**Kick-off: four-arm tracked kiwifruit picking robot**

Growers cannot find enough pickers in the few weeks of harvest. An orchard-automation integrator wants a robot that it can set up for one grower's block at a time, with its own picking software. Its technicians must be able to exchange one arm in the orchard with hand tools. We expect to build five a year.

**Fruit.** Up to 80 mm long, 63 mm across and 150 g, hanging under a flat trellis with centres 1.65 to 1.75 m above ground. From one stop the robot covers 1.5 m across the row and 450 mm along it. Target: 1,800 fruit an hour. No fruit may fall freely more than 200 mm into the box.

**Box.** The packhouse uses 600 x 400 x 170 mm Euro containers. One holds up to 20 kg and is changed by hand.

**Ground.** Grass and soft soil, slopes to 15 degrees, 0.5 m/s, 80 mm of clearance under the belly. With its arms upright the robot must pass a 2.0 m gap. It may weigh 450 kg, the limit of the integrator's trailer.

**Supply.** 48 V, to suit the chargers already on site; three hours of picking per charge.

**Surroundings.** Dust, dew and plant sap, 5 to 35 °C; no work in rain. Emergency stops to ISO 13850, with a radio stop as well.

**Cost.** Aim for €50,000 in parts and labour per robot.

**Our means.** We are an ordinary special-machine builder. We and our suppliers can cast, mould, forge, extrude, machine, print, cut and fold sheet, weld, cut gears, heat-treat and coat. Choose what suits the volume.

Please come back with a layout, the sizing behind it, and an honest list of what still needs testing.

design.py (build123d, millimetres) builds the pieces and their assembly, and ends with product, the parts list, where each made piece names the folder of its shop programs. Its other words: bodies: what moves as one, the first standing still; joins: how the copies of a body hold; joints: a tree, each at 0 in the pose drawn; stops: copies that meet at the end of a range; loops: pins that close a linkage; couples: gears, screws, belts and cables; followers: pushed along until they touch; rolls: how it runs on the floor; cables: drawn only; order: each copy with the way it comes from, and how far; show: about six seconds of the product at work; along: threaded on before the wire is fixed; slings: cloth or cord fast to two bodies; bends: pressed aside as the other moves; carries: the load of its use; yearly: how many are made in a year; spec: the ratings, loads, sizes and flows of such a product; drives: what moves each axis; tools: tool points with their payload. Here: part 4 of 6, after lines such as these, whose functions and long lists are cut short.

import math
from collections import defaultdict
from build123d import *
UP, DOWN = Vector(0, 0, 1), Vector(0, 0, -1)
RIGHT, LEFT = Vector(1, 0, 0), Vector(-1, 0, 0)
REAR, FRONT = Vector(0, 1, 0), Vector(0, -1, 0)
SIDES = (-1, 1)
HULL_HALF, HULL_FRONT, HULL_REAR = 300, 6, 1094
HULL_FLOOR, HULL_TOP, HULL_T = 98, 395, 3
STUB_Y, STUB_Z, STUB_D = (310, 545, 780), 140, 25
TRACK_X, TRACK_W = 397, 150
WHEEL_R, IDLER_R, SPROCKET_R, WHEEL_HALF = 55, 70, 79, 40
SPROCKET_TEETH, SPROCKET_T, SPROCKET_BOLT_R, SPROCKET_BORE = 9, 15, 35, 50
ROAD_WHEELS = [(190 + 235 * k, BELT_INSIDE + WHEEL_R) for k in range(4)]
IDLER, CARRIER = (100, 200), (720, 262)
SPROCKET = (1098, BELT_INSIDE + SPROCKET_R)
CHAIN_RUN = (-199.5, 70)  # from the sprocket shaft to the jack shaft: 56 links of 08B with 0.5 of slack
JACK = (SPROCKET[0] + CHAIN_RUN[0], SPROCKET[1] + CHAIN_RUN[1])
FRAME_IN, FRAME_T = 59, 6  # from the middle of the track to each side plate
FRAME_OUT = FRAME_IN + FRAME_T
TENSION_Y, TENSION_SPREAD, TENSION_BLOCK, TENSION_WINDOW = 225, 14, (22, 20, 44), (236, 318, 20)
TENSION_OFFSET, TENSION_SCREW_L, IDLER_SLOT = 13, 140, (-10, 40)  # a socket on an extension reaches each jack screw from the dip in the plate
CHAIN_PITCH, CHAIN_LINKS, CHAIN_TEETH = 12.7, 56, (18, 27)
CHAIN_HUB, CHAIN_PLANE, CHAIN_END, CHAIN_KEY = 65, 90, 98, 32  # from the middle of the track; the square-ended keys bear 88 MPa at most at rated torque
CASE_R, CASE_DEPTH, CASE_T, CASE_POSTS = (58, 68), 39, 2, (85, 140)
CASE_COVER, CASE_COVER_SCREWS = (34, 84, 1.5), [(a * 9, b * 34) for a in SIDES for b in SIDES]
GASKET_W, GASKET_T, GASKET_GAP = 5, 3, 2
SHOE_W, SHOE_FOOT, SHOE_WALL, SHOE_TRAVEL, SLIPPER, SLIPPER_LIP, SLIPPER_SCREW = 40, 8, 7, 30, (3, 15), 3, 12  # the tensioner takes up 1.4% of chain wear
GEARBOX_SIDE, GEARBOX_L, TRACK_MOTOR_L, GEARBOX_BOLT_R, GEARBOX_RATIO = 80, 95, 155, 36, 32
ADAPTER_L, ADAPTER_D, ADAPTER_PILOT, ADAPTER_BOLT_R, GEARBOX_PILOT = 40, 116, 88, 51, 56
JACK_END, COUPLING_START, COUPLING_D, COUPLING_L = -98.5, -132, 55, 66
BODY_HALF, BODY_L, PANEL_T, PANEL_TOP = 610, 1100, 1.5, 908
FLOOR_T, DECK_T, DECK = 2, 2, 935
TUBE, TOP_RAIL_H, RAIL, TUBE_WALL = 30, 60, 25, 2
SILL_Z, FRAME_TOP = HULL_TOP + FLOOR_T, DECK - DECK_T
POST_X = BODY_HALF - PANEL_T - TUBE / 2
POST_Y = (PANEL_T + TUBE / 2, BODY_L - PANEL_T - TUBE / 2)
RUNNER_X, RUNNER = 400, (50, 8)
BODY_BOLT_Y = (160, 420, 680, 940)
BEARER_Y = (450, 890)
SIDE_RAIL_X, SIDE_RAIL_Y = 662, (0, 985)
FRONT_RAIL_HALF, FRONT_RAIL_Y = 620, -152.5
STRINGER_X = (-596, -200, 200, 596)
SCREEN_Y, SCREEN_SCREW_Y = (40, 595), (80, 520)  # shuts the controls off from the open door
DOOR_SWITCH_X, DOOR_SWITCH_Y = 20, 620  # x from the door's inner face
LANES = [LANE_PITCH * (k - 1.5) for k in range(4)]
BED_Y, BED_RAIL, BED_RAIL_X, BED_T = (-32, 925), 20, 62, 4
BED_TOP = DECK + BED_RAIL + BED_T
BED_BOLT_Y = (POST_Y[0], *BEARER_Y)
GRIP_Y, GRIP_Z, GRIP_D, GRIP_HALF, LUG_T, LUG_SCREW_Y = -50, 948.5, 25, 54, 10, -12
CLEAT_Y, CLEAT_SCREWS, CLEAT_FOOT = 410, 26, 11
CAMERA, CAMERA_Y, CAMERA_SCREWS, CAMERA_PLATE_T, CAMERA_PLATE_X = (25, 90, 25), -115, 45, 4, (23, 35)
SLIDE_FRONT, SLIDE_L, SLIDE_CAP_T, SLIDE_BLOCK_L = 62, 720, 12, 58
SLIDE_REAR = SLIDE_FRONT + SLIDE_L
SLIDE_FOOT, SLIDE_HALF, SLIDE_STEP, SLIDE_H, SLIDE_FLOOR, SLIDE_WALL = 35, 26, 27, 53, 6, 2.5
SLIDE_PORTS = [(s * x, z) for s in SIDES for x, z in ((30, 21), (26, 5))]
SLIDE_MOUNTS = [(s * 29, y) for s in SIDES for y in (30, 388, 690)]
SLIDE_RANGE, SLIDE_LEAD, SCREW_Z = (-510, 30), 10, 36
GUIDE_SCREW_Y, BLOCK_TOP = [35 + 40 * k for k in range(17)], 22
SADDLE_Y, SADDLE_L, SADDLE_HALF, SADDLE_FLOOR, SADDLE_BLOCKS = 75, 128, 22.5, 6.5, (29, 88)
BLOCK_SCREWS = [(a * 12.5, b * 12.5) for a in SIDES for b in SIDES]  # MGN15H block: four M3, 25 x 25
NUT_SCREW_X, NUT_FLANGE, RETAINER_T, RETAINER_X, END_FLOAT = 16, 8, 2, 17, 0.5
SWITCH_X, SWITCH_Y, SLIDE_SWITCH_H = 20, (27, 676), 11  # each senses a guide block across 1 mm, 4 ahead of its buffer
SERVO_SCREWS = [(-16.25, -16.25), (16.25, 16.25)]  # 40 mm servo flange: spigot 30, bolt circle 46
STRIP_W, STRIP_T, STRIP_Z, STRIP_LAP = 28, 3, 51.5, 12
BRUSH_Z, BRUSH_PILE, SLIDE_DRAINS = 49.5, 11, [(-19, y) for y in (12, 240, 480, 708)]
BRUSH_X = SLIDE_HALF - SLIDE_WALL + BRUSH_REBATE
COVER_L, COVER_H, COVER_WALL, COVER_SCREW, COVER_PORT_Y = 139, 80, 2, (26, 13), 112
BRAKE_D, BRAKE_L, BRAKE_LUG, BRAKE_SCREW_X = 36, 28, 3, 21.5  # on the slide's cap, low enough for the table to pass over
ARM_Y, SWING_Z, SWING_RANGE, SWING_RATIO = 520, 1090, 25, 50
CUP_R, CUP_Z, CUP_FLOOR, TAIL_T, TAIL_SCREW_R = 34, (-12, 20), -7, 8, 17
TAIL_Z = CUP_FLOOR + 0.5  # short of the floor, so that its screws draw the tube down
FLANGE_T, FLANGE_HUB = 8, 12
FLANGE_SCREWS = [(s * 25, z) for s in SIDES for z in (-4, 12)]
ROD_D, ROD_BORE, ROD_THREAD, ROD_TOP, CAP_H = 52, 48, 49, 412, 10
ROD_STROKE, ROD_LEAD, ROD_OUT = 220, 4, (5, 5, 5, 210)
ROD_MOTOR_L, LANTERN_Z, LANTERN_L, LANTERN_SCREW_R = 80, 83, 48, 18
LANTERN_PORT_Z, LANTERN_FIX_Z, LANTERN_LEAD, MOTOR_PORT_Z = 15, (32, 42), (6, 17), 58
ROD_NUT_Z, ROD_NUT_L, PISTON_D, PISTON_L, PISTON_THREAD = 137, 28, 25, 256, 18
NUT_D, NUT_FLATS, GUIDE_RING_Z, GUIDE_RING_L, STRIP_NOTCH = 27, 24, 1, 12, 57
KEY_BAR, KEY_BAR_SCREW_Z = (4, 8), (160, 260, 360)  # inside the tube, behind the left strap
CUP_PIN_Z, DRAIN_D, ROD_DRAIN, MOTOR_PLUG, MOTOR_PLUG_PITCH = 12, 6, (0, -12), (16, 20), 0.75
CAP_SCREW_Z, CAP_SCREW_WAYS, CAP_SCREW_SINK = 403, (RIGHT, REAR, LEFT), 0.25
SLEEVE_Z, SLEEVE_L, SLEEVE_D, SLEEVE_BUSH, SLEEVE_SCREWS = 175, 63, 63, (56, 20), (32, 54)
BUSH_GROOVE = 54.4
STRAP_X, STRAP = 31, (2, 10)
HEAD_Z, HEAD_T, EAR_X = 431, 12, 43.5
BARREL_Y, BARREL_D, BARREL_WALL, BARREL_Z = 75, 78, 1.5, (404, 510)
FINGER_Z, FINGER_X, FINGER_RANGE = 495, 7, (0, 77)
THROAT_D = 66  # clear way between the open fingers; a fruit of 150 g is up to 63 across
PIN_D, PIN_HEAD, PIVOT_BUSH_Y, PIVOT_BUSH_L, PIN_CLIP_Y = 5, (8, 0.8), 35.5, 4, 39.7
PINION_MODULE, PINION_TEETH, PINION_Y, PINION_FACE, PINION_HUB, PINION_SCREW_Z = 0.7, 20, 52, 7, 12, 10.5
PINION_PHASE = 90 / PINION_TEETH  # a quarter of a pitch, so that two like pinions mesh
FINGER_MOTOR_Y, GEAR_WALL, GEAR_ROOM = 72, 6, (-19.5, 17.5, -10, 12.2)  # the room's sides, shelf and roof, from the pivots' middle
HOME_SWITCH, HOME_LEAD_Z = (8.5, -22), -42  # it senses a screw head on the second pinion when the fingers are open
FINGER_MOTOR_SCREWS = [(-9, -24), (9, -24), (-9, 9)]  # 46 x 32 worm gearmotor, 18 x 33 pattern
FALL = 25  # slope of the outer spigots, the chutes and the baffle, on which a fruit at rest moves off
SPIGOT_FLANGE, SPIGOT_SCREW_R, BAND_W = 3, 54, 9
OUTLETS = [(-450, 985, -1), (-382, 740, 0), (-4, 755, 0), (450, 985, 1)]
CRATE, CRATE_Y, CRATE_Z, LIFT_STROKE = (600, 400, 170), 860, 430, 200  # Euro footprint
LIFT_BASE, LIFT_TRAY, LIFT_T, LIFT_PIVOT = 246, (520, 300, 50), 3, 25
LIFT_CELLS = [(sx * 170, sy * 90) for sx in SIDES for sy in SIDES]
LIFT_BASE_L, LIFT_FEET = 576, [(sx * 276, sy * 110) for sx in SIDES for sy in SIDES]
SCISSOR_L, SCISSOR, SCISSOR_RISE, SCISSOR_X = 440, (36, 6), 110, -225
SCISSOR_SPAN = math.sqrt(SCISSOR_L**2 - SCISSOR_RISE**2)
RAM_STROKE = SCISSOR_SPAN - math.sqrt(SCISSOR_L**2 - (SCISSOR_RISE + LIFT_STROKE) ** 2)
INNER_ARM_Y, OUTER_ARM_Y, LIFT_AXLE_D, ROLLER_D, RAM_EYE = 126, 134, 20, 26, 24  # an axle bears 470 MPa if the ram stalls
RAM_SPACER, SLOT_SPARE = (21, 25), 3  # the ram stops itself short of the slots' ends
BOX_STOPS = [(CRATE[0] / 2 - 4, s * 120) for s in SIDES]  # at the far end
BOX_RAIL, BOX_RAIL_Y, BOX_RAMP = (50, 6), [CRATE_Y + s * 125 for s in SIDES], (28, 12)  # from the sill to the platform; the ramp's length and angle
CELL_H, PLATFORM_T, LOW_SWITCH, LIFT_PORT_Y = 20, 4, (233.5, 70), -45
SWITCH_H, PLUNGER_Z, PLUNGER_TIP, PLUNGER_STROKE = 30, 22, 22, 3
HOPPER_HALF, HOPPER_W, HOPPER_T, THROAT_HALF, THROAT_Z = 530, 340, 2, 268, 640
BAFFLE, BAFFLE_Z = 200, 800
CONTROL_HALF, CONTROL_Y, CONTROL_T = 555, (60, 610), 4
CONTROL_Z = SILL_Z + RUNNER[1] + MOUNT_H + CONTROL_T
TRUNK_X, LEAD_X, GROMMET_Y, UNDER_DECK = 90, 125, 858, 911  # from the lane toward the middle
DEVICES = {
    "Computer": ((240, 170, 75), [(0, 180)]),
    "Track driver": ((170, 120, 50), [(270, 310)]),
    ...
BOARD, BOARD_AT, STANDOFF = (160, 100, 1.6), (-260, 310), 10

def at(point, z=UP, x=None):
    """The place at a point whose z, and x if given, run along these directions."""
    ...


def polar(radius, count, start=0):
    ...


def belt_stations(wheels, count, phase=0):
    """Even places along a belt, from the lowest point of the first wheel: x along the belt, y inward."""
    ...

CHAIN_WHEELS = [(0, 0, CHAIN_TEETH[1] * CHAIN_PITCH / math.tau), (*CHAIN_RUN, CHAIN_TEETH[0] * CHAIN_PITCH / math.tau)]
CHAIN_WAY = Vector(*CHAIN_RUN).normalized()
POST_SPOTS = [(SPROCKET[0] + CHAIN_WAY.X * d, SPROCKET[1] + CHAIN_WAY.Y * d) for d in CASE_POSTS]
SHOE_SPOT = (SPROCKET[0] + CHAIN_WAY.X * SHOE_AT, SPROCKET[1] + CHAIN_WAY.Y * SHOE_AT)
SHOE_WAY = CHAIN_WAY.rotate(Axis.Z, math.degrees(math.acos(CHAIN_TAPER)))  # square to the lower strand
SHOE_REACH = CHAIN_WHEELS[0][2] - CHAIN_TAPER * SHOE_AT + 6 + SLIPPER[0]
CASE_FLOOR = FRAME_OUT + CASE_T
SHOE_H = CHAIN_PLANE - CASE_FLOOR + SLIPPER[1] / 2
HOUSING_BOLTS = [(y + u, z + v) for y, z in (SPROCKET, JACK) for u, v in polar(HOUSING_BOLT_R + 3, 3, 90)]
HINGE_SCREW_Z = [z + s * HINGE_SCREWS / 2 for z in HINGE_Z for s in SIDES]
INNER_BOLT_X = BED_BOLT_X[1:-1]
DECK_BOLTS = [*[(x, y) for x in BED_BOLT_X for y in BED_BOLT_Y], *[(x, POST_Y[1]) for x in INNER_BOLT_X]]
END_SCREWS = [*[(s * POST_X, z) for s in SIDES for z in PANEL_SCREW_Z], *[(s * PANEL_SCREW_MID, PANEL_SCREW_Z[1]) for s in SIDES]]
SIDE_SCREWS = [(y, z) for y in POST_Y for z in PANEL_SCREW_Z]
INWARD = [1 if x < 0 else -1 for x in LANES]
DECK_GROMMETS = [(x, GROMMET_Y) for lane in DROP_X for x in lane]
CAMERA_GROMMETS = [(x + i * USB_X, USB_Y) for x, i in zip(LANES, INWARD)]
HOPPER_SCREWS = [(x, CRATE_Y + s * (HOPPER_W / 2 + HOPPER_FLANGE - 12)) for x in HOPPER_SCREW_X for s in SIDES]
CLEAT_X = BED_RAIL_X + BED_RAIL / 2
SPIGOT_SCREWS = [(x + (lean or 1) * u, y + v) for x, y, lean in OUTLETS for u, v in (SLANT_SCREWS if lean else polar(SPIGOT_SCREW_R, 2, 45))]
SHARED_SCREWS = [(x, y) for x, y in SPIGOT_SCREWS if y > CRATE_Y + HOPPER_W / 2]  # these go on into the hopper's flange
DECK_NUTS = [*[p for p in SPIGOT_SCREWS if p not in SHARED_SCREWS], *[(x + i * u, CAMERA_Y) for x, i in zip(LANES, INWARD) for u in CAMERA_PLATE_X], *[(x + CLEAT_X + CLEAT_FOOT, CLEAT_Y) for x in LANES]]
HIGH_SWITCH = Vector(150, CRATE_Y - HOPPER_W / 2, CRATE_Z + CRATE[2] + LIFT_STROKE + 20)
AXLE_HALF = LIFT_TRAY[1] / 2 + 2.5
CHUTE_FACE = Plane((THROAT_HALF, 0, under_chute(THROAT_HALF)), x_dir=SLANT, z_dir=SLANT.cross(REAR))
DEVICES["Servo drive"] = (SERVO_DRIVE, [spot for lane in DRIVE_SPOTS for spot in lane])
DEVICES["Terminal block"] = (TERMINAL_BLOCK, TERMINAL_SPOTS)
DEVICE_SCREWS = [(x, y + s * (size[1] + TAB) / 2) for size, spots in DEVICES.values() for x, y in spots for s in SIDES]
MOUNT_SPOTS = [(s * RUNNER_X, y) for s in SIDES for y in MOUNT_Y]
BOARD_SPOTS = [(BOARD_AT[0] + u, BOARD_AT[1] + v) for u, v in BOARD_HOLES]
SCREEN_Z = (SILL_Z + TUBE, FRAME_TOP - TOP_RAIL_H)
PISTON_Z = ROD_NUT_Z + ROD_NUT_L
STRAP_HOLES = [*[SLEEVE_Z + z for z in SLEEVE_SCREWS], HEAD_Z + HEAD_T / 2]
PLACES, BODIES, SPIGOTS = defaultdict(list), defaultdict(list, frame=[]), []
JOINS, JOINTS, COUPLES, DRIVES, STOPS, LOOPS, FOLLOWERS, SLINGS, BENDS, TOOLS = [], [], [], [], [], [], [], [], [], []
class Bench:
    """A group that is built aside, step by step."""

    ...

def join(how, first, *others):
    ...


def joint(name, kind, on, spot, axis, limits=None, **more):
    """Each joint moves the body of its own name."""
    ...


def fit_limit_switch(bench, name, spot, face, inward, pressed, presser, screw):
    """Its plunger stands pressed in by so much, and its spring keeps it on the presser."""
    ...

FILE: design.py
def build_track(line, s):
    side, out = "left" if s < 0 else "right", RIGHT * s

    def spot(wheel, u):
        return Vector(s * (TRACK_X + u), *wheel)

    def ring_of(wheel, u, radius, count, start):
        return [spot(wheel, u) + Vector(0, v, w) for v, w in polar(radius, count, start)]

    def side_plate(name, k):
        plate, housings = Bench(name), [(SPROCKET, drive), (JACK, jack)]
        plate.put("Track plate", at((s * (TRACK_X + k * (FRAME_IN + FRAME_T / 2)) - FRAME_T / 2, 0, 0), RIGHT))
        seats = plate.put("Bearing housing", [at(spot(w, k * FRAME_IN), out * -k, UP) for w, _ in housings], out * -k)
        if k > 0:
            back = plate.put("Case back", at((s * (TRACK_X + FRAME_OUT + CASE_T / 2) - CASE_T / 2, 0, 0), RIGHT), out)
            join("glue", back, plate.put("Case gasket", at((s * (TRACK_X + CASE_FLOOR + GASKET_T / 2) - GASKET_T / 2, 0, 0), RIGHT), out))
        plate.fasten("Hex bolt M6x20", [spot(p, CASE_FLOOR if k > 0 else -FRAME_OUT) for p in HOUSING_BOLTS], out * k)
        rings = [plate.bearing("6205", spot(w, k * FRAME_IN), out * -k, (None, body), (housing, "frame"), out * -k)[0] for (w, body), housing in zip(housings, seats)]
        plate.put("Tension block", at(spot((TENSION_Y, IDLER[1]), k * FRAME_IN), out * -k), out * -k)
        plate.fasten("Hex bolt M6x20", [spot((TENSION_Y, IDLER[1] + j * TENSION_SPREAD), k * FRAME_OUT) for j in SIDES], out * k)
        screw_u = k * (FRAME_IN - TENSION_OFFSET)
        plate.put("Thin nut M8", at(spot((TENSION_Y + TENSION_BLOCK[1] / 2, IDLER[1]), screw_u), REAR, UP), REAR, 10)
        plate.put("Hex bolt M8x140", at(spot((IDLER[0] + 13 + TENSION_SCREW_L, IDLER[1]), screw_u), REAR, UP), REAR, TENSION_SCREW_L + 2)
        return plate, rings

    drive = joint(f"{side} track", "hinge", "frame", spot(SPROCKET, 0), RIGHT)
    jack = joint(f"{side} jack shaft", "hinge", "frame", spot(JACK, 0), RIGHT)
    rotor = joint(f"{side} rotor", "hinge", "frame", spot(JACK, -250), RIGHT)
    lowest = min((p.position - Vector(*CHAIN_RUN) for p in belt_stations(CHAIN_WHEELS, CHAIN_LINKS)), key=lambda v: v.X)
    clock = Vector(0, lowest.X, lowest.Y).normalized()
    wall = Vector(s * (HULL_HALF - HULL_T), *JACK)
    gearmotor, face = Bench(f"{side} gearmotor"), wall - out * ADAPTER_L
    _, output, stator, magnets = gearmotor.unit([("Track gearbox", at(face, out), "frame"), ("Track gearbox output", at(face, out, clock), jack),
                                                 ("Track motor", at(face - out * GEARBOX_L, out, FRONT), "frame"), ("Track rotor", at(face - out * GEARBOX_L, out), rotor)])
    gearmotor.put("Gearbox adapter", at(wall, out), out)
    gearmotor.fasten("Cap screw M6x55", ring_of(JACK, HULL_HALF - TRACK_X, GEARBOX_BOLT_R, 4, 45), out)
    line.take(gearmotor, [out * -10, UP * 350])
    line.fasten("Hex bolt M6x16", ring_of(JACK, HULL_HALF - TRACK_X, ADAPTER_BOLT_R, 6, 0), out)
    line.put("Track coupling", at(spot(JACK, COUPLING_START), out, clock), out, 260, jack)

    frame, inner_rings = side_plate(f"{side} track frame", -1)
    wheels, rollers = [*ROAD_WHEELS, CARRIER, IDLER], []
    for k, w in enumerate(wheels):
        turns = joint(f"{side} wheel {k + 1}", "hinge", "frame", spot(w, 0), RIGHT)
        bench = Bench(turns)
        wheel = bench.put("Idler wheel" if w == IDLER else "Road wheel", at(spot(w, 0), out), body=turns)
        axle = bench.put("Wheel axle", at(spot(w, 0), out), out, 120)
        for j in SIDES:
            bench.bearing("6004", spot(w, j * WHEEL_HALF), out * -j, (axle, "frame"), (wheel, turns), out * j)
            bench.put("Wheel spacer", at(spot(w, j * WHEEL_HALF), out * j), out * j)
        frame.take(bench, out, 140)
        rollers.append((turns, wheel))
    frame.fasten("Washer M10", [spot(IDLER, -FRAME_OUT)], -out)
    frame.fasten("Hex bolt M10x25", [spot(w, -FRAME_OUT - 2 * (w == IDLER)) for w in wheels], -out)
    shaft = frame.put("Sprocket shaft", at(spot(SPROCKET, 0), out, DOWN), -out, 200, drive)
    frame.put("Key 8x7x56", at(spot(SPROCKET, 0) + DOWN * 8.5, out, DOWN), DOWN, 100, drive)
    hub = Bench(f"{side} sprocket", drive)
    hub.put("Sprocket hub", at(spot(SPROCKET, 0), out, DOWN))
    sprocket = hub.put("Sprocket", at(spot(SPROCKET, -SPROCKET_T / 2), out, DOWN), out)
    hub.fasten("Hex bolt M8x25", ring_of(SPROCKET, SPROCKET_T / 2, SPROCKET_BOLT_R, 6, -90), out)
    frame.take(hub, out, 160)
    lay_shaft = frame.put("Jack shaft", at(spot(JACK, 0), out, clock), out, 200, jack)
    frame.put("Key 8x7x32", at(spot(JACK, JACK_END) + clock * 8.5, out, clock), -out, 40, jack)
    line.take(frame, out, 200)
    line.put("Frame spacer", [at(spot((y, STUB_Z), -FRAME_IN), out) for y in STUB_Y], out, 200)
    track = line.put("Track", at(spot((0, 0), 0), RIGHT), in_place="wound")  # endless: with the idler drawn right back it has 65 of slack, is hooked over the sprocket and wound onto the idler, which takes 49
    outer, rings = side_plate(f"{side} outer plate", 1)
    outer.put("Case post", [at(spot(p, CASE_FLOOR), out) for p in POST_SPOTS], out)
    outer.fasten("Hex bolt M6x20", [spot(p, FRAME_IN) for p in POST_SPOTS], -out)
    below = Vector(0, SHOE_WAY.X, SHOE_WAY.Y)
    crest = spot(SHOE_SPOT, CASE_FLOOR + SHOE_H) + below * SHOE_REACH
    outer.put("Chain shoe", at(spot(SHOE_SPOT, CASE_FLOOR), out, below), out)
    outer.put("Chain slipper", at(crest, out, below), out)
    outer.fasten("Button screw M3x10", [crest + below * (SHOE_WALL / 2) + out * SLIPPER_LIP + out.cross(below) * (j * SLIPPER_SCREW) for j in SIDES], out)
    outer.fasten("Washer M10", [spot(SHOE_SPOT, CASE_FLOOR + SHOE_FOOT)], out)
    outer.fasten("Hex bolt M10x30", [spot(SHOE_SPOT, CASE_FLOOR + SHOE_FOOT + 2)], out)
    outer.fasten("Lock nut M10", [spot(SHOE_SPOT, FRAME_IN)], -out)
    line.take(outer, out, 100)
    join("press", shaft, inner_rings[0], rings[0])
    join("press", lay_shaft, inner_rings[1], rings[1])
    line.fasten("Washer M10", [spot(IDLER, FRAME_OUT)], out)
    line.fasten("Hex bolt M10x25", [spot(w, FRAME_OUT + 2 * (w == IDLER)) for w in wheels], out)
    line.fasten("Wide washer M12", [spot((y, STUB_Z), FRAME_OUT) for y in STUB_Y], out)
    line.fasten("Hex bolt M12x25", [spot((y, STUB_Z), FRAME_OUT + 3) for y in STUB_Y], out)
    chain_wheels = []
    for w, key, body, piece in ((JACK, clock, jack, "Small chain wheel"), (SPROCKET, DOWN, drive, "Large chain wheel")):
        line.put("Chain spacer", at(spot(w, FRAME_IN), out), out, 60, body)
        line.put("Key 8x7x32", at(spot(w, CHAIN_HUB) + key * 8.5, out, key), out, 50, body)
        chain_wheels.append(line.put(piece, at(spot(w, 0), out, key), out, 60, body))
        line.fasten("Wide washer M10", [spot(w, CHAIN_END)], out, body)
        line.fasten("Hex bolt M10x25", [spot(w, CHAIN_END + 2.5)], out, body)
    chain = line.put("Roller chain", at(spot(SPROCKET, CHAIN_PLANE), RIGHT), in_place="wound")  # and closed with its connecting link
    case, along = Bench(f"{side} chain case"), Vector(0, CHAIN_WAY.X, CHAIN_WAY.Y)
    top = CASE_FLOOR + GASKET_GAP + CASE_DEPTH
    join("weld", case.put("Case band", at(spot(SPROCKET, top - CASE_DEPTH), out, along)), case.put("Case lid", at(spot(SPROCKET, top), out, along), out))
    cover = at(spot(SHOE_SPOT, top + CASE_T), out, along)
    case.put("Case cover", cover, out)
    case.fasten("Button screw M4x6", [(cover * Pos(u, v, CASE_COVER[2])).position for u, v in CASE_COVER_SCREWS], out)
    line.take(case, out)
    line.fasten("Button screw M6x12", [spot(p, top + CASE_T) for p in POST_SPOTS], out)

    COUPLES.append({"follows": jack, "drive": drive, "between": chain_wheels, "belt": chain})
    COUPLES.append({"follows": rotor, "drive": jack, "ratio": GEARBOX_RATIO, "between": [magnets, output], "unit": True})
    COUPLES.extend({"follows": turns, "drive": drive, "between": [wheel, sprocket], "belt": track} for turns, wheel in rollers)
    # 2.39 N m at 3000 rpm, 32:1 and 27:18, 92% efficient
    DRIVES.append({"joint": drive, "by": [stator, magnets], "rated": 105, "peak": 240, "speed": 375, "brake": True})


DOOR_SWITCH = Vector(PANEL_T - BODY_HALF + DOOR_SWITCH_X, DOOR_SWITCH_Y, SILL_Z + TUBE)


def build_frame(line):
    frame, low, high = Bench("body frame"), SILL_Z + TUBE / 2, FRAME_TOP - TOP_RAIL_H / 2
    front, rear = POST_Y
    posts = [frame.put("Hinge post", at((-POST_X, front, SILL_Z)))]
    sills = [frame.put("Long tube", at((0, front, low)), FRONT), frame.put("Door sill", at((-POST_X, BODY_L / 2, low), UP, REAR), LEFT)]
    posts += frame.put("Post", [at((POST_X, front, SILL_Z), UP, REAR), at((-POST_X, rear, SILL_Z), UP, FRONT)], UP, 600)
    sills += [frame.put("Long tube", at((0, rear, low)), REAR), frame.put("Side sill", at((POST_X, BODY_L / 2, low), UP, REAR), RIGHT)]
    posts.append(frame.put("Post", at((POST_X, rear, SILL_Z), UP, LEFT), UP, 600))
    for runner in frame.put("Runner", [at((s * RUNNER_X, BODY_L / 2, SILL_Z), UP, REAR) for s in SIDES], DOWN):
        join("weld", runner, sills[0], sills[2])
    ends = frame.put("Long top rail", [at((0, front, high)), at((0, rear, high), UP, LEFT)], UP, 100)
    flanks = frame.put("Side top rail", [at((s * POST_X, BODY_L / 2, high), UP, REAR * s) for s in SIDES], UP, 100)
    for sill, rail, (a, b) in zip(sills, (ends[0], flanks[0], ends[1], flanks[1]), ((0, 1), (0, 2), (2, 3), (1, 3))):
        join("weld", sill, posts[a], posts[b])
        join("weld", rail, posts[a], posts[b])
    bearers = dict(zip(BEARER_Y, frame.put("Deck bearer", [at((0, y, FRAME_TOP - TUBE / 2)) for y in BEARER_Y], UP)))
    for bearer in bearers.values():
        join("weld", bearer, *flanks)
    z = FRAME_TOP - RAIL / 2
    stringers = frame.put("Stringer", [at((x, (PANEL_T + FRONT_RAIL_Y + RAIL / 2) / 2, z), UP, REAR) for x in STRINGER_X], UP)
    for stringer, root in zip(stringers, (posts[0], ends[0], ends[0], posts[1])):
        join("weld", stringer, root)
    camera_rail = frame.put("Camera rail", at((0, FRONT_RAIL_Y, z)), FRONT)
    join("weld", camera_rail, *stringers)
    rails = []
    for s, flank, post in zip(SIDES, flanks, posts):
        middle = s * (POST_X + TUBE / 2 + SIDE_RAIL_X - RAIL / 2) / 2
        riggers = frame.put("Outrigger", [at((middle, y, z)) for y in (POST_Y[0], *BEARER_Y)], UP)
        for rigger, root in zip(riggers, (post, flank, flank)):
            join("weld", rigger, root)
        rails.append(frame.put("Side rail", at((s * SIDE_RAIL_X, sum(SIDE_RAIL_Y) / 2, z), UP, REAR), RIGHT * s))
        join("weld", rails[-1], *riggers)
    for s, rail in zip(SIDES, rails):
        join("press", camera_rail, frame.put("Tube plug", at((s * FRONT_RAIL_HALF, FRONT_RAIL_Y, z), RIGHT * s), RIGHT * s, 80))
        for y, way in zip(SIDE_RAIL_Y, (FRONT, REAR)):
            join("press", rail, frame.put("Tube plug", at((s * SIDE_RAIL_X, y, z), way), way, 140))
    nuts = [(FRONT, [(x, PANEL_T, z) for x, z in (*END_SCREWS, *[(-POST_X, z) for z in HINGE_SCREW_Z])]), (REAR, [(x, BODY_L - PANEL_T, z) for x, z in END_SCREWS]),
            (RIGHT, [(BODY_HALF - PANEL_T, y, z) for y, z in SIDE_SCREWS]), (UP, [(x, y, FRAME_TOP) for x, y in DECK_BOLTS])]
    for way, spots in nuts:
        for nut, (x, y, _) in zip(frame.fasten("Rivet nut", spots, way), spots):
            back, right = y > BODY_L / 2, x > 0
            join("crimp", nut, rails[right] if abs(x) > BODY_HALF else posts[2 * back + right] if abs(x) >= POST_X else bearers.get(y, ends[back]))
    join("crimp", sills[1], *frame.fasten("Small rivet nut", [DOOR_SWITCH + REAR * s * 10 for s in SIDES], UP))
    join("crimp", sills[1], *frame.fasten("Rivet nut", [(-POST_X, y, SILL_Z + TUBE) for y in BOX_RAIL_Y], UP))
    for tube, z, way in zip((sills[1], flanks[0]), SCREEN_Z, (UP, DOWN)):
        join("crimp", tube, *frame.fasten("Small rivet nut", [(-POST_X, y, z) for y in SCREEN_SCREW_Y], way))
    line.put("Floor", at((0, 0, HULL_TOP)), UP)
    line.take(frame, UP)
    line.fasten("Hex bolt M10x30", [(s * RUNNER_X, y, SILL_Z + RUNNER[1]) for s in SIDES for y in BODY_BOLT_Y], UP)
    line.put("Lock nut M10", [at((s * RUNNER_X, y, HULL_TOP - HULL_T), DOWN) for s in SIDES for y in BODY_BOLT_Y], DOWN, 19)
    fit_limit_switch(line, "door switch", DOOR_SWITCH, UP, RIGHT, PLUNGER_TIP - DOOR_SWITCH_X, "Door-1", "Cap screw M4x12")

def build_lift(line):
    low = LIFT_BASE + LIFT_PIVOT
    high, far = low + SCISSOR_RISE, SCISSOR_X + SCISSOR_SPAN
    foot, runner, head, rider = (Vector(x, CRATE_Y, z) for z in (low, high) for x in (SCISSOR_X, far))
    middle, top = (foot + rider) / 2, high + LIFT_PIVOT
    ram = joint("lift", "slide", "frame", runner, LEFT, (0, round(RAM_STROKE, 1)))
    inner = joint("inner scissor", "hinge", "frame", foot, REAR)
    outer = joint("outer scissor", "hinge", ram, runner, REAR)
    stage = joint("platform", "hinge", outer, head, REAR)
    LOOPS.append({"between": [inner, outer], "at": tuple(middle), "axis": tuple(REAR)})
    LOOPS.append({"between": [stage, inner], "type": "slot", "at": tuple(rider), "axis": tuple(REAR), "along": tuple(RIGHT)})

    lift = Bench("lift")
    base = lift.put("Lift base", at((0, CRATE_Y, LIFT_BASE)))
    join("snap", base, lift.put("Lift grommet", at((0, CRATE_Y + LIFT_PORT_Y, LIFT_BASE + LIFT_T)), UP, 60))
    switch = Vector(LOW_SWITCH[0], CRATE_Y + LOW_SWITCH[1], LIFT_BASE + LIFT_T)
    fit_limit_switch(lift, "lower switch", switch, UP, RIGHT, far + RAM_SPACER[1] / 2 + PLUNGER_TIP - switch.X, "Long ram spacer-2", "Cap screw M4x12")
    lift.fasten("Lock nut M4", [switch + Vector(0, s * 10, -LIFT_T) for s in SIDES], DOWN)
    case, rod = lift.unit([("Ram case", at(foot, RIGHT, FRONT), "frame"), ("Ram rod", at(runner, RIGHT, FRONT), ram)], UP)
    for body, y, a, b, tie in ((inner, INNER_ARM_Y, foot, rider, "Inner tie"), (outer, OUTER_ARM_Y, runner, head, "Outer tie")):
        pair = Bench(body, body)
        cross = pair.put(tie, at((middle + b) / 2, REAR, DOWN))
        arms = [pair.put("Scissor arm", at(middle + REAR * s * y, REAR * s, b - a), REAR * s) for s in SIDES]
        join("weld", cross, *arms)
        for s, arm in zip(SIDES, arms):
            face, way = (y + SCISSOR[1], REAR * s) if body == inner else (y, FRONT * s)
            join("press", arm, *pair.put("Scissor bush", [at(p + REAR * s * face, -way) for p in (a, middle, b)], way, 15))
        lift.take(pair, UP, 200)
    lift.put("Ram spacer", [at(foot + REAR * s * (RAM_EYE / 2 + 0.1), REAR * s) for s in SIDES], LEFT)
    lift.put("Long ram spacer", [at(runner + REAR * s * (RAM_EYE / 2 + 0.1), REAR * s) for s in SIDES], [UP * 35, RIGHT * 90], body=ram)
    tray = Bench("weighing tray", stage)
    tray.put("Lift top", at((0, CRATE_Y, top), DOWN))
    cells = [Vector(x, CRATE_Y + y, top) for x, y in LIFT_CELLS]
    tray.put("Load cell", [at(p) for p in cells], UP)
    tray.fasten("Button screw M6x10", [p + DOWN * LIFT_T for p in cells], DOWN)
    tray.put("Proximity switch", at((0, CRATE_Y, top)), UP)
    tray.put("Thin nut M12", at((0, CRATE_Y, top - LIFT_T), DOWN), DOWN)
    lift.take(tray, UP, 100)
    ends = ((foot, "Long roller", "frame"), (rider, "Long roller", inner), (runner, "Short roller", ram), (head, "Short roller", stage), (middle, "Short roller", inner))
    for p, _, body in ends:
        lift.put("Lift axle", at(p, REAR), REAR, 340, body)
    for s in SIDES:
        for p, piece, body in ends:
            lift.put(piece, at(p + REAR * s * (AXLE_HALF - 0.05), FRONT * s), REAR * s, 40, body)
            lift.fasten("Wide washer M10", [p + REAR * s * AXLE_HALF], REAR * s, body)
            lift.fasten("Hex bolt M10x25", [p + REAR * s * (AXLE_HALF + 2.5)], REAR * s, body)
    line.take(lift, [UP * 200, LEFT * 1000])
    line.fasten("Cap screw M5x12", [(x, CRATE_Y + y, LIFT_BASE + LIFT_T) for x, y in LIFT_FEET], UP)
    shelf = Bench("box platform", stage)
    shelf.put("Platform", at((0, CRATE_Y, top + CELL_H)))
    shelf.fasten("Cap screw M5x12", [(x, CRATE_Y + y, CRATE_Z) for x, y in BOX_STOPS], UP)  # the box is pushed home against their heads
    shelf.fasten("Lock nut M5", [(x, CRATE_Y + y, top + CELL_H) for x, y in BOX_STOPS], DOWN)
    line.take(shelf, [UP * 40, FRONT * 12, LEFT * 1000])
    line.fasten("Countersunk screw M4x12", [p + UP * (CELL_H + PLATFORM_T) for p in cells], UP, stage)
    line.put("Rail spacer", [at((-RUNNER_X, y, SILL_Z + RUNNER[1])) for y in BOX_RAIL_Y], UP)
    line.put("Box rail", [at((0, y, SILL_Z + TUBE)) for y in BOX_RAIL_Y], UP)
    for screw, x in (("Countersunk screw M5x16", POST_X), ("Countersunk screw M5x35", RUNNER_X)):
        line.fasten(screw, [(-x, y, SILL_Z + TUBE + BOX_RAIL[1]) for y in BOX_RAIL_Y], UP)
    STOPS.extend({"joint": ram, "at": end, "between": [rod, case]} for end in (0, round(RAM_STROKE, 1)))
    DRIVES.append({"joint": ram, "by": [case, rod], "rated": 4000, "peak": 5000, "speed": 11, "brake": True})


def build_controls(line):
    line.put("Rubber mount", [at((x, y, SILL_Z + RUNNER[1])) for x, y in MOUNT_SPOTS], UP, 30)
    tray = Bench("controls")
    tray.put("Control tray", at((0, 0, CONTROL_Z - CONTROL_T)))
    for name, (_, spots) in DEVICES.items():
        tray.put(name, [at((x, y, CONTROL_Z)) for x, y in spots], UP, 140)
    tray.fasten("Button screw M4x6", [(x, y, CONTROL_Z + 2) for x, y in DEVICE_SCREWS], UP)
    tray.fasten("Standoff", [(x, y, CONTROL_Z) for x, y in BOARD_SPOTS], UP)
    tray.put("IO board", at((*BOARD_AT, CONTROL_Z + STANDOFF)), UP, 140)
    tray.fasten("Button screw M3x6", [(x, y, CONTROL_Z + STANDOFF + BOARD[2]) for x, y in BOARD_SPOTS], UP)
    line.take(tray, [UP * 20, FRONT * 800])
    line.fasten("Button screw M6x10", [(x, y, CONTROL_Z) for x, y in MOUNT_SPOTS], UP)
    line.put("Control screen", at((-POST_X, 0, 0)), LEFT)
    for z, way in zip(SCREEN_Z, (UP, DOWN)):
        line.fasten("Button screw M4x12", [Vector(-POST_X, y, z) + way * PANEL_T for y in SCREEN_SCREW_Y], way)


def build_deck(line):
    hopper = Bench("gathering sleeve")
    walls = [hopper.put("Hopper wall", at((0, CRATE_Y + HOPPER_W / 2, 0)))]
    baffle = Location((0, CRATE_Y, BAFFLE_Z), (0, FALL, 0))
    floors = [*hopper.put("Chute", [at((0, CRATE_Y, 0), UP, RIGHT * s) for s in SIDES], FRONT), hopper.put("Baffle", baffle, FRONT, 400)]
    walls.append(hopper.put("Hopper wall", at((0, CRATE_Y - HOPPER_W / 2, 0), UP, LEFT), FRONT))
    for floor in floors:
        join("weld", floor, *walls)
    for s, floor in zip(SIDES, floors):
        join("glue", floor, hopper.put("Chute pad", at((0, CRATE_Y, 0), UP, RIGHT * s) * Location(CHUTE_FACE.offset(HOPPER_T)), UP, 150))
    join("glue", floors[2], hopper.put("Baffle pad", baffle * Pos(0, 0, HOPPER_T), UP, 180))
    join("snap", walls[1], *hopper.put("Deck grommet", [at((x, CRATE_Y - HOPPER_W / 2, UNDER_DECK), FRONT) for x, _ in DECK_GROMMETS], FRONT, 40))
    for nut, (_, y) in zip(hopper.fasten("Clinch nut", [(x, y, FRAME_TOP - HOPPER_T) for x, y in HOPPER_SCREWS], DOWN), HOPPER_SCREWS):
        join("press", nut, walls[y < CRATE_Y])
    join("press", walls[0], *hopper.fasten("Clinch nut", [(x, y, FRAME_TOP - HOPPER_T) for x, y in SHARED_SCREWS], DOWN))
    join("press", walls[1], *hopper.fasten("Clinch nut", [HIGH_SWITCH + Vector(s * 10, HOPPER_T, 0) for s in SIDES], REAR))
    fit_limit_switch(hopper, "upper switch", HIGH_SWITCH, FRONT, UP, 0, "Fruit box-1", "Cap screw M4x8")
    line.take(hopper, [DOWN * 70, REAR * 500])
    deck = Bench("deck")
    join("press", deck.put("Deck", at((0, 0, FRAME_TOP))), *deck.fasten("Clinch nut", [(x, y, FRAME_TOP) for x, y in DECK_NUTS], DOWN))
    line.take(deck, UP)
    line.fasten("Button screw M4x6", [(x, y, DECK) for x, y in HOPPER_SCREWS], UP)
    line.fasten("Button screw M5x12", [(x, POST_Y[1], DECK) for x in INNER_BOLT_X], UP)
    for piece, row in (("Deck grommet", DECK_GROMMETS), ("Camera grommet", CAMERA_GROMMETS)):
        join("snap", "Deck-1", *line.put(piece, [at((x, y, DECK)) for x, y in row], UP, 15))
    for x, y, lean in OUTLETS:
        SPIGOTS.append(line.put("Slanted spigot" if lean else "Spigot", at((x, y, DECK), UP, RIGHT * (lean or 1)), UP))
    line.fasten("Button screw M4x10", [(x, y, DECK + SPIGOT_FLANGE) for x, y in SPIGOT_SCREWS], UP)


def build_slide(lane, carriage):
    n, x = lane + 1, LANES[lane]
    front, rear = Vector(x, SLIDE_FRONT, BED_TOP), Vector(x, SLIDE_REAR, BED_TOP)
    saddle, axis = Vector(x, ARM_Y + SADDLE_Y, BED_TOP), UP * SCREW_Z
    turns = joint(f"slide screw {n}", "hinge", "frame", rear + axis, REAR)
    slide = Bench(f"slide unit {n}")
    channel = slide.put("Slide body", at(front))
    _, *blocks = slide.unit([("Guide rail", at(front + UP * SLIDE_FLOOR), "frame"), *[("Guide block", at(saddle + Vector(0, y, SLIDE_FLOOR)), carriage) for y in SADDLE_BLOCKS]], UP)
    heads = [front + Vector(0, y, SLIDE_FLOOR + 5.5) for y in GUIDE_SCREW_Y]
    slide.fasten("Cap screw M3x10", [p for p in heads if p.Y < saddle.Y], UP)
    slide.put("Cap screw M3x10", [at(p) for p in heads if p.Y > saddle.Y], UP, aside={name: tuple(FRONT * SADDLE_L) for name in blocks})
    slide.put("Slide switch", [at(front + Vector(SWITCH_X, y, SLIDE_FLOOR)) for y in SWITCH_Y], UP)
    slide.fasten("Cap screw M3x16", [front + Vector(SWITCH_X, y, SLIDE_FLOOR + SLIDE_SWITCH_H) for y in SWITCH_Y], UP)
    carrier = slide.put("Saddle", at(saddle), UP, 60, carriage)
    slide.fasten("Cap screw M3x10", [saddle + Vector(u, y + v, BLOCK_TOP + SADDLE_FLOOR) for y in SADDLE_BLOCKS for u, v in BLOCK_SCREWS], UP, carriage)
    screw, nut = slide.unit([("Slide screw", at(rear + axis, FRONT), turns), ("Slide nut", at(saddle + axis + REAR * SADDLE_L, REAR), carriage)], REAR, 760)
    slide.fasten("Cap screw M4x16", [saddle + axis + Vector(s * NUT_SCREW_X, SADDLE_L + NUT_FLANGE, 0) for s in SIDES], REAR, carriage)
    end = Bench(f"slide end {n}")
    housing = end.put("Motor block", at(rear))
    rings = [end.bearing("608", rear + axis + REAR * y, REAR, (None, turns), (housing, "frame"), FRONT)[0] for y in (7, 0)]
    retainer = end.put("Slide retainer", at(rear + axis, FRONT), FRONT)
    end.fasten("Button screw M3x8", [rear + axis + Vector(s * RETAINER_X, -RETAINER_T, 0) for s in SIDES], FRONT)
    rear_buffer = end.put("Rear buffer", at(rear + axis + FRONT * RETAINER_T, FRONT), FRONT)
    join("glue", retainer, rear_buffer)
    slide.take(end, REAR, 70)
    join("press", screw, *rings)
    slide.fasten("Cap screw M4x30", [rear + Vector(u, 20, z) for u, z in SLIDE_PORTS], REAR)
    slide.put("Bearing nut", at(rear + axis + REAR * 14, REAR), REAR, 60, turns)
    coupling = slide.put("Slide coupling", at(rear + axis + REAR * 46.5, FRONT), REAR, 60, turns)
    flange = rear + axis + REAR * SLIDE_BLOCK_L
    stator, rotor = slide.unit([("Slide motor", at(flange, FRONT), "frame"), ("Slide rotor", at(flange, FRONT), turns)], REAR)
    join("clamp", coupling, screw, rotor)
    slide.fasten("Cap screw M4x12", [flange + Vector(u, 5, v) for u, v in SERVO_SCREWS], REAR)
    slide.bearing("688", front + axis + FRONT * END_FLOAT, FRONT, (screw, turns), (None, "frame"), FRONT)
    nose = Bench(f"slide nose {n}")
    cap = nose.put("Slide cap", at(front))
    front_buffer = nose.put("Front buffer", at(front + axis, REAR), REAR)
    join("glue", cap, front_buffer)
    slide.take(nose, FRONT)
    slide.fasten("Button screw M4x20", [front + Vector(u, -SLIDE_CAP_T, z) for u, z in SLIDE_PORTS], FRONT)
    face = front + axis + FRONT * SLIDE_CAP_T
    join("clamp", slide.put("Brake hub", at(face, FRONT), FRONT, 60, turns), screw)
    slide.put("Slide brake", at(face, FRONT), FRONT)
    slide.fasten("Button screw M3x8", [face + Vector(s * BRAKE_SCREW_X, -BRAKE_LUG, 0) for s in SIDES], FRONT)
    brushes = slide.put("Slide brush", [at(front + Vector(s * BRUSH_X, 0, BRUSH_Z), UP * s, RIGHT * s) for s in SIDES], UP)
    join("glue", channel, *brushes)
    BENDS.extend([brush, carrier] for brush in brushes)
    slide.put("Cover strip", at(front + UP * STRIP_Z), UP)
    slide.fasten("Button screw M3x8", [front + Vector(s * 10, y, STRIP_Z + STRIP_T) for s in SIDES for y in (-STRIP_LAP / 2, SLIDE_L + STRIP_LAP / 2)], UP)
    slide.put("Motor cover", at(rear), UP, 100)
    for s in SIDES:
        slide.fasten("Button screw M4x8", [rear + Vector(s * (SLIDE_FOOT + 0.1 + COVER_WALL), *COVER_SCREW)], RIGHT * s)
    slide.put("Bed plate", at((x, 0, BED_TOP - BED_T)), DOWN)
    slide.fasten("Button screw M5x12", [front + Vector(u, y, -BED_T) for u, y in SLIDE_MOUNTS], DOWN)
    COUPLES.append({"follows": turns, "drive": carriage, "ratio": -360 / SLIDE_LEAD, "between": [screw, nut], "unit": True})
    STOPS.extend({"joint": carriage, "at": limit, "between": pair} for limit, pair in zip(SLIDE_RANGE, ([carrier, front_buffer], [nut, rear_buffer])))
    # 0.32 N m at 3000 rpm on a lead of 10, 85% efficient
    DRIVES.append({"joint": carriage, "by": [stator, rotor], "rated": 170, "peak": 500, "speed": 500, "brake": True})
    return slide


def build_bed(line, lane, slide):
    x, middle = LANES[lane], DECK + BED_RAIL / 2
    bed = Bench(f"bed {lane + 1}")
    bed.put("Grip", at((x, GRIP_Y, GRIP_Z), RIGHT))
    for s in SIDES:
        rail = Bench(f"bed rail {lane + 1} {'left' if s < 0 else 'right'}")
        tube = rail.put("Bed rail", at((x + s * BED_RAIL_X, 0, middle), UP * s, RIGHT * s))
        rail.put("Grip lug", at((x + s * (GRIP_HALF + LUG_T / 2) - LUG_T / 2, GRIP_Y, GRIP_Z), RIGHT), FRONT)
        rail.fasten("Button screw M4x12", [(x + s * (BED_RAIL_X - BED_RAIL / 2), LUG_SCREW_Y, middle)], LEFT * s)
        bed.take(rail, RIGHT * s)
        bed.put("Knob", at((x + s * (GRIP_HALF + LUG_T), GRIP_Y, GRIP_Z), RIGHT * s), RIGHT * s, 40)
    join("crimp", tube, *bed.fasten("Rivet nut", [(x + CLEAT_X, CLEAT_Y + s * CLEAT_SCREWS / 2, middle) for s in SIDES], RIGHT))
    bed.put("Bed cleat", at((x + CLEAT_X, CLEAT_Y, DECK)), RIGHT)
    bed.fasten("Button screw M5x12", [(x + CLEAT_X + 1.5, CLEAT_Y + s * CLEAT_SCREWS / 2, middle) for s in SIDES], RIGHT)
    line.take(bed, UP, 150)
    line.fasten("Button screw M4x6", [(x + CLEAT_X + CLEAT_FOOT, CLEAT_Y, DECK + 1.5)], UP)
    line.take(slide, UP, 150)
    line.fasten("Countersunk screw M5x35", [(x + s * BED_RAIL_X, y, BED_TOP) for s in SIDES for y in BED_BOLT_Y], UP)
    eye = Bench(f"camera {lane + 1}")
    eye.put("Camera", at((x, CAMERA_Y, DECK + CAMERA_PLATE_T)))
    eye.put("Camera plate", at((x, CAMERA_Y, DECK), UP, RIGHT * INWARD[lane]), DOWN)
    eye.fasten("Countersunk screw M3x8", [(x, CAMERA_Y + s * CAMERA_SCREWS / 2, DECK) for s in SIDES], DOWN)
    line.take(eye, UP, 150)
    line.fasten("Button screw M4x8", [(x + INWARD[lane] * u, CAMERA_Y, DECK + CAMERA_PLATE_T) for u in CAMERA_PLATE_X], UP)


def build_rod(lane, arm, head):
    n, pivot = lane + 1, Vector(LANES[lane], ARM_Y, SWING_Z)
    moved, base, shoulder = pivot + UP * ROD_OUT[lane], pivot + UP * LANTERN_Z, pivot + UP * (LANTERN_Z + LANTERN_L)
    turns = joint(f"rod screw {n}", "hinge", arm, shoulder, UP)
    rod = Bench(f"push rod {n}", arm)
    lantern = rod.put("Lantern", at(base))
    rings = [rod.bearing("608", shoulder + DOWN * z, UP, (None, turns), (lantern, arm), UP)[0] for z in (14, 7)]
    retainer = rod.put("Rod retainer", at(shoulder), UP)
    buffer = rod.put("Rod buffer", at(shoulder + UP * RETAINER_T), UP)
    join("glue", retainer, buffer)
    screw, nut = rod.unit([("Rod screw", at(shoulder), turns), ("Rod nut", at(moved + UP * ROD_NUT_Z), head)], UP)
    join("press", screw, *rings)
    rod.put("Bearing nut", at(shoulder + DOWN * 14, DOWN), DOWN, 60, turns)
    coupling = rod.put("Rod coupling", at(base + UP * 5.5), DOWN, 60, turns)
    stator, rotor = rod.unit([("Rod motor", at(base), arm), ("Rod rotor", at(base), turns)], DOWN)
    join("clamp", coupling, screw, rotor)
    ties = [shoulder + Vector(u, v, RETAINER_T) for u, v in polar(LANTERN_SCREW_R, 3, 30)]
    rod.put("Switch strip", at(ties[0], UP, shoulder + UP * RETAINER_T - ties[0]), UP, 300)
    rod.fasten("Cap screw M3x55", [ties[0] + UP, *ties[1:]], UP)
    ring = moved + UP * (ROD_NUT_Z + GUIDE_RING_Z)
    rod.put("Guide ring", at(ring), UP, 290, head)
    rod.put("Set screw M4x8", at(ring + Vector(0, -NUT_FLATS / 2 - 8, GUIDE_RING_L / 2), FRONT), FRONT, 15, head)
    piston = rod.put("Piston", at(moved + UP * PISTON_Z), UP, 260, head)
    cap = rod.put("Rod cap", at(pivot + UP * ROD_TOP), UP, 270)
    join("press", cap, rod.put("Wiper", at(pivot + UP * (ROD_TOP + CAP_H - 5)), UP, 240))
    rod.put("Key bar", at(pivot + LEFT * (math.sqrt(ROD_BORE**2 - KEY_BAR[1] ** 2) / 2)), LEFT, 20)
    rod.put("Rod tube", at(pivot), DOWN, 430)
    rod.fasten("Button screw M4x8", [base + Vector(0, ROD_D / 2, z) for z in LANTERN_FIX_Z], REAR)
    for way in CAP_SCREW_WAYS:
        rod.fasten("Countersunk screw M3x10", [pivot + way * (ROD_D / 2 - CAP_SCREW_SINK) + UP * CAP_SCREW_Z], way)
    rod.fasten("Countersunk screw M3x6", [pivot + Vector(CAP_SCREW_SINK - ROD_D / 2, 0, z) for z in KEY_BAR_SCREW_Z], LEFT)
    rod.put("Motor plug", at(pivot + Vector(0, ROD_D / 2, MOTOR_PORT_Z), REAR), REAR, 20)
    rod.put("Rod tail", at(pivot + UP * TAIL_Z), DOWN)
    rod.put("Rod cup", at(pivot), DOWN)
    rod.fasten("Button screw M5x12", [pivot + Vector(u, v, CUP_Z[0]) for u, v in polar(TAIL_SCREW_R, 3, 90)], DOWN)
    rod.fasten("Button screw M4x10", [pivot + Vector(-CUP_R, 0, CUP_PIN_Z)], LEFT)  # its tip clocks the tube
    rod.put("Swing flange", at(pivot + REAR * CUP_R, REAR), REAR)
    rod.fasten("Button screw M5x16", [pivot + Vector(u, CUP_R + FLANGE_T, z) for u, z in FLANGE_SCREWS], REAR)
    collar = Bench(f"sleeve {n}", head)
    join("press", collar.put("Sleeve", at(moved + UP * SLEEVE_Z)), collar.put("Sleeve bush", at(moved + UP * SLEEVE_Z), DOWN))
    for s in SIDES:
        collar.fasten("Set screw M3x4", [moved + Vector(s * (BUSH_GROOVE / 2 + 4.1), 0, SLEEVE_Z + SLEEVE_BUSH[1] / 2)], RIGHT * s)
    rod.take(collar, UP, 270)
    rod.put("Rod tip", at(moved + UP * (PISTON_Z + PISTON_L)), UP, 30, head)
    rod.put("Head bracket", at(moved + Vector(0, BARREL_Y, HEAD_Z)), UP, 30, head)
    rod.fasten("Button screw M8x20", [moved + UP * (HEAD_Z + HEAD_T)], UP, head)
    for s in SIDES:
        rod.put("Strap", at(moved + RIGHT * s * STRAP_X, RIGHT * s, UP), RIGHT * s, 30, head)
        rod.fasten("Button screw M3x6", [moved + Vector(s * (STRAP_X + STRAP[0]), 0, z) for z in STRAP_HOLES], RIGHT * s, head)
    COUPLES.append({"follows": turns, "drive": head, "ratio": -360 / ROD_LEAD, "between": [screw, nut], "unit": True})
    STOPS.extend({"joint": head, "at": end - ROD_OUT[lane], "between": [nut, stop]} for end, stop in ((0, buffer), (ROD_STROKE, cap)))
    # 0.13 N m at 3000 rpm on a lead of 4, 85% efficient
    DRIVES.append({"joint": head, "by": [stator, rotor], "rated": 170, "peak": 450, "speed": 200, "brake": True})
    return rod


def build_head(rod, lane, head):
    n, centre = lane + 1, Vector(LANES[lane], ARM_Y + BARREL_Y, SWING_Z + ROD_OUT[lane])
    pivots = [centre + Vector(s * FINGER_X, 0, FINGER_Z) for s in SIDES]
    bodies = [joint(f"fingers {n}", "hinge", head, pivots[0], REAR, FINGER_RANGE), joint(f"second finger {n}", "hinge", head, pivots[1], REAR)]
    clocks = [(RIGHT * s).rotate(Axis.Y, -PINION_PHASE) for s in SIDES]
    mouth = Bench(f"barrel {n}", head)
    barrel = mouth.put("Barrel", at(centre + UP * BARREL_Z[0]))
    join("press", barrel, *mouth.put("Pivot bush", [at(p + FRONT * PIVOT_BUSH_Y, FRONT) for p in pivots], FRONT, 10))
    middle, gears, pinions = centre + UP * FINGER_Z, Bench(f"pinions {n}", head), []
    gears.put("Pivot plate", at(middle + REAR * (PINION_Y - 0.2), FRONT))
    for s, p, body, clock in zip(SIDES, pivots, bodies, clocks):
        finger = Bench(body, body)
        join("glue", finger.put("Finger", at(middle, UP * s, RIGHT * s)), finger.put("Finger pad", at(middle, UP * s, RIGHT * s), LEFT * s, 40))
        mouth.take(finger, UP)
        mouth.put("Pivot pin", at(p + FRONT * (THROAT_D / 2), FRONT), [REAR * 15, UP * 30], body=body)
        mouth.put("E-clip", at(p + FRONT * PIN_CLIP_Y, FRONT, DOWN), UP, 30, body)
        pinions.append(gears.put("Pinion", at(p + REAR * PINION_Y, REAR, clock), REAR, 45, body))
    flag = REAR.cross(clocks[1])
    gears.fasten("Cap screw M3x6", [pivots[1] + REAR * (PINION_Y + PINION_SCREW_Z) + flag * (PINION_HUB / 2)], flag, bodies[1])
    mouth.take(gears, REAR, 40)
    rod.take(mouth, REAR, 80)
    drive, wall = Bench(f"finger drive {n}", head), FINGER_MOTOR_Y - GEAR_WALL
    drive.put("Gear case", at(centre + UP * HEAD_Z))
    motor, shaft = drive.unit([("Finger motor", at(pivots[0] + REAR * FINGER_MOTOR_Y), head), ("Finger motor shaft", at(pivots[0] + REAR * PINION_Y, REAR, clocks[0]), bodies[0])], REAR)
    drive.fasten("Button screw M3x10", [pivots[0] + Vector(u, wall, v) for u, v in FINGER_MOTOR_SCREWS], FRONT)
    home = middle + Vector(HOME_SWITCH[0], wall, HOME_SWITCH[1])
    drive.put("Home switch", at(home, FRONT), [DOWN * 6, FRONT * 80])
    drive.fasten("Tapping screw 2.9x16", [home + FRONT * SLIDE_SWITCH_H], FRONT)
    rod.take(drive, REAR, 80)
    rod.fasten("Cap screw M3x20", [centre + Vector(s * EAR_X, 14, HEAD_Z + HEAD_T / 2) for s in SIDES], REAR, head)
    join("clamp", barrel, f"Head bracket-{n}", f"Gear case-{n}")
    flat = REAR.cross(clocks[0])
    rod.put("Set screw M3x3", at(pivots[0] + REAR * (PINION_Y + PINION_SCREW_Z) + flat * 5.5, flat), flat, 20, bodies[0])
    COUPLES.append({"follows": bodies[1], "drive": bodies[0], "ratio": -1, "between": pinions[::-1]})
    # 16 mN m at 6000 rpm through a 150:1 worm box, 42% efficient
    DRIVES.append({"joint": bodies[0], "by": [motor, shaft], "rated": 1, "peak": 2.5, "speed": 240, "brake": True})
    TOOLS.append({"on": barrel, "at": tuple(centre + UP * FINGER_Z), "payload_kg": 0.15})
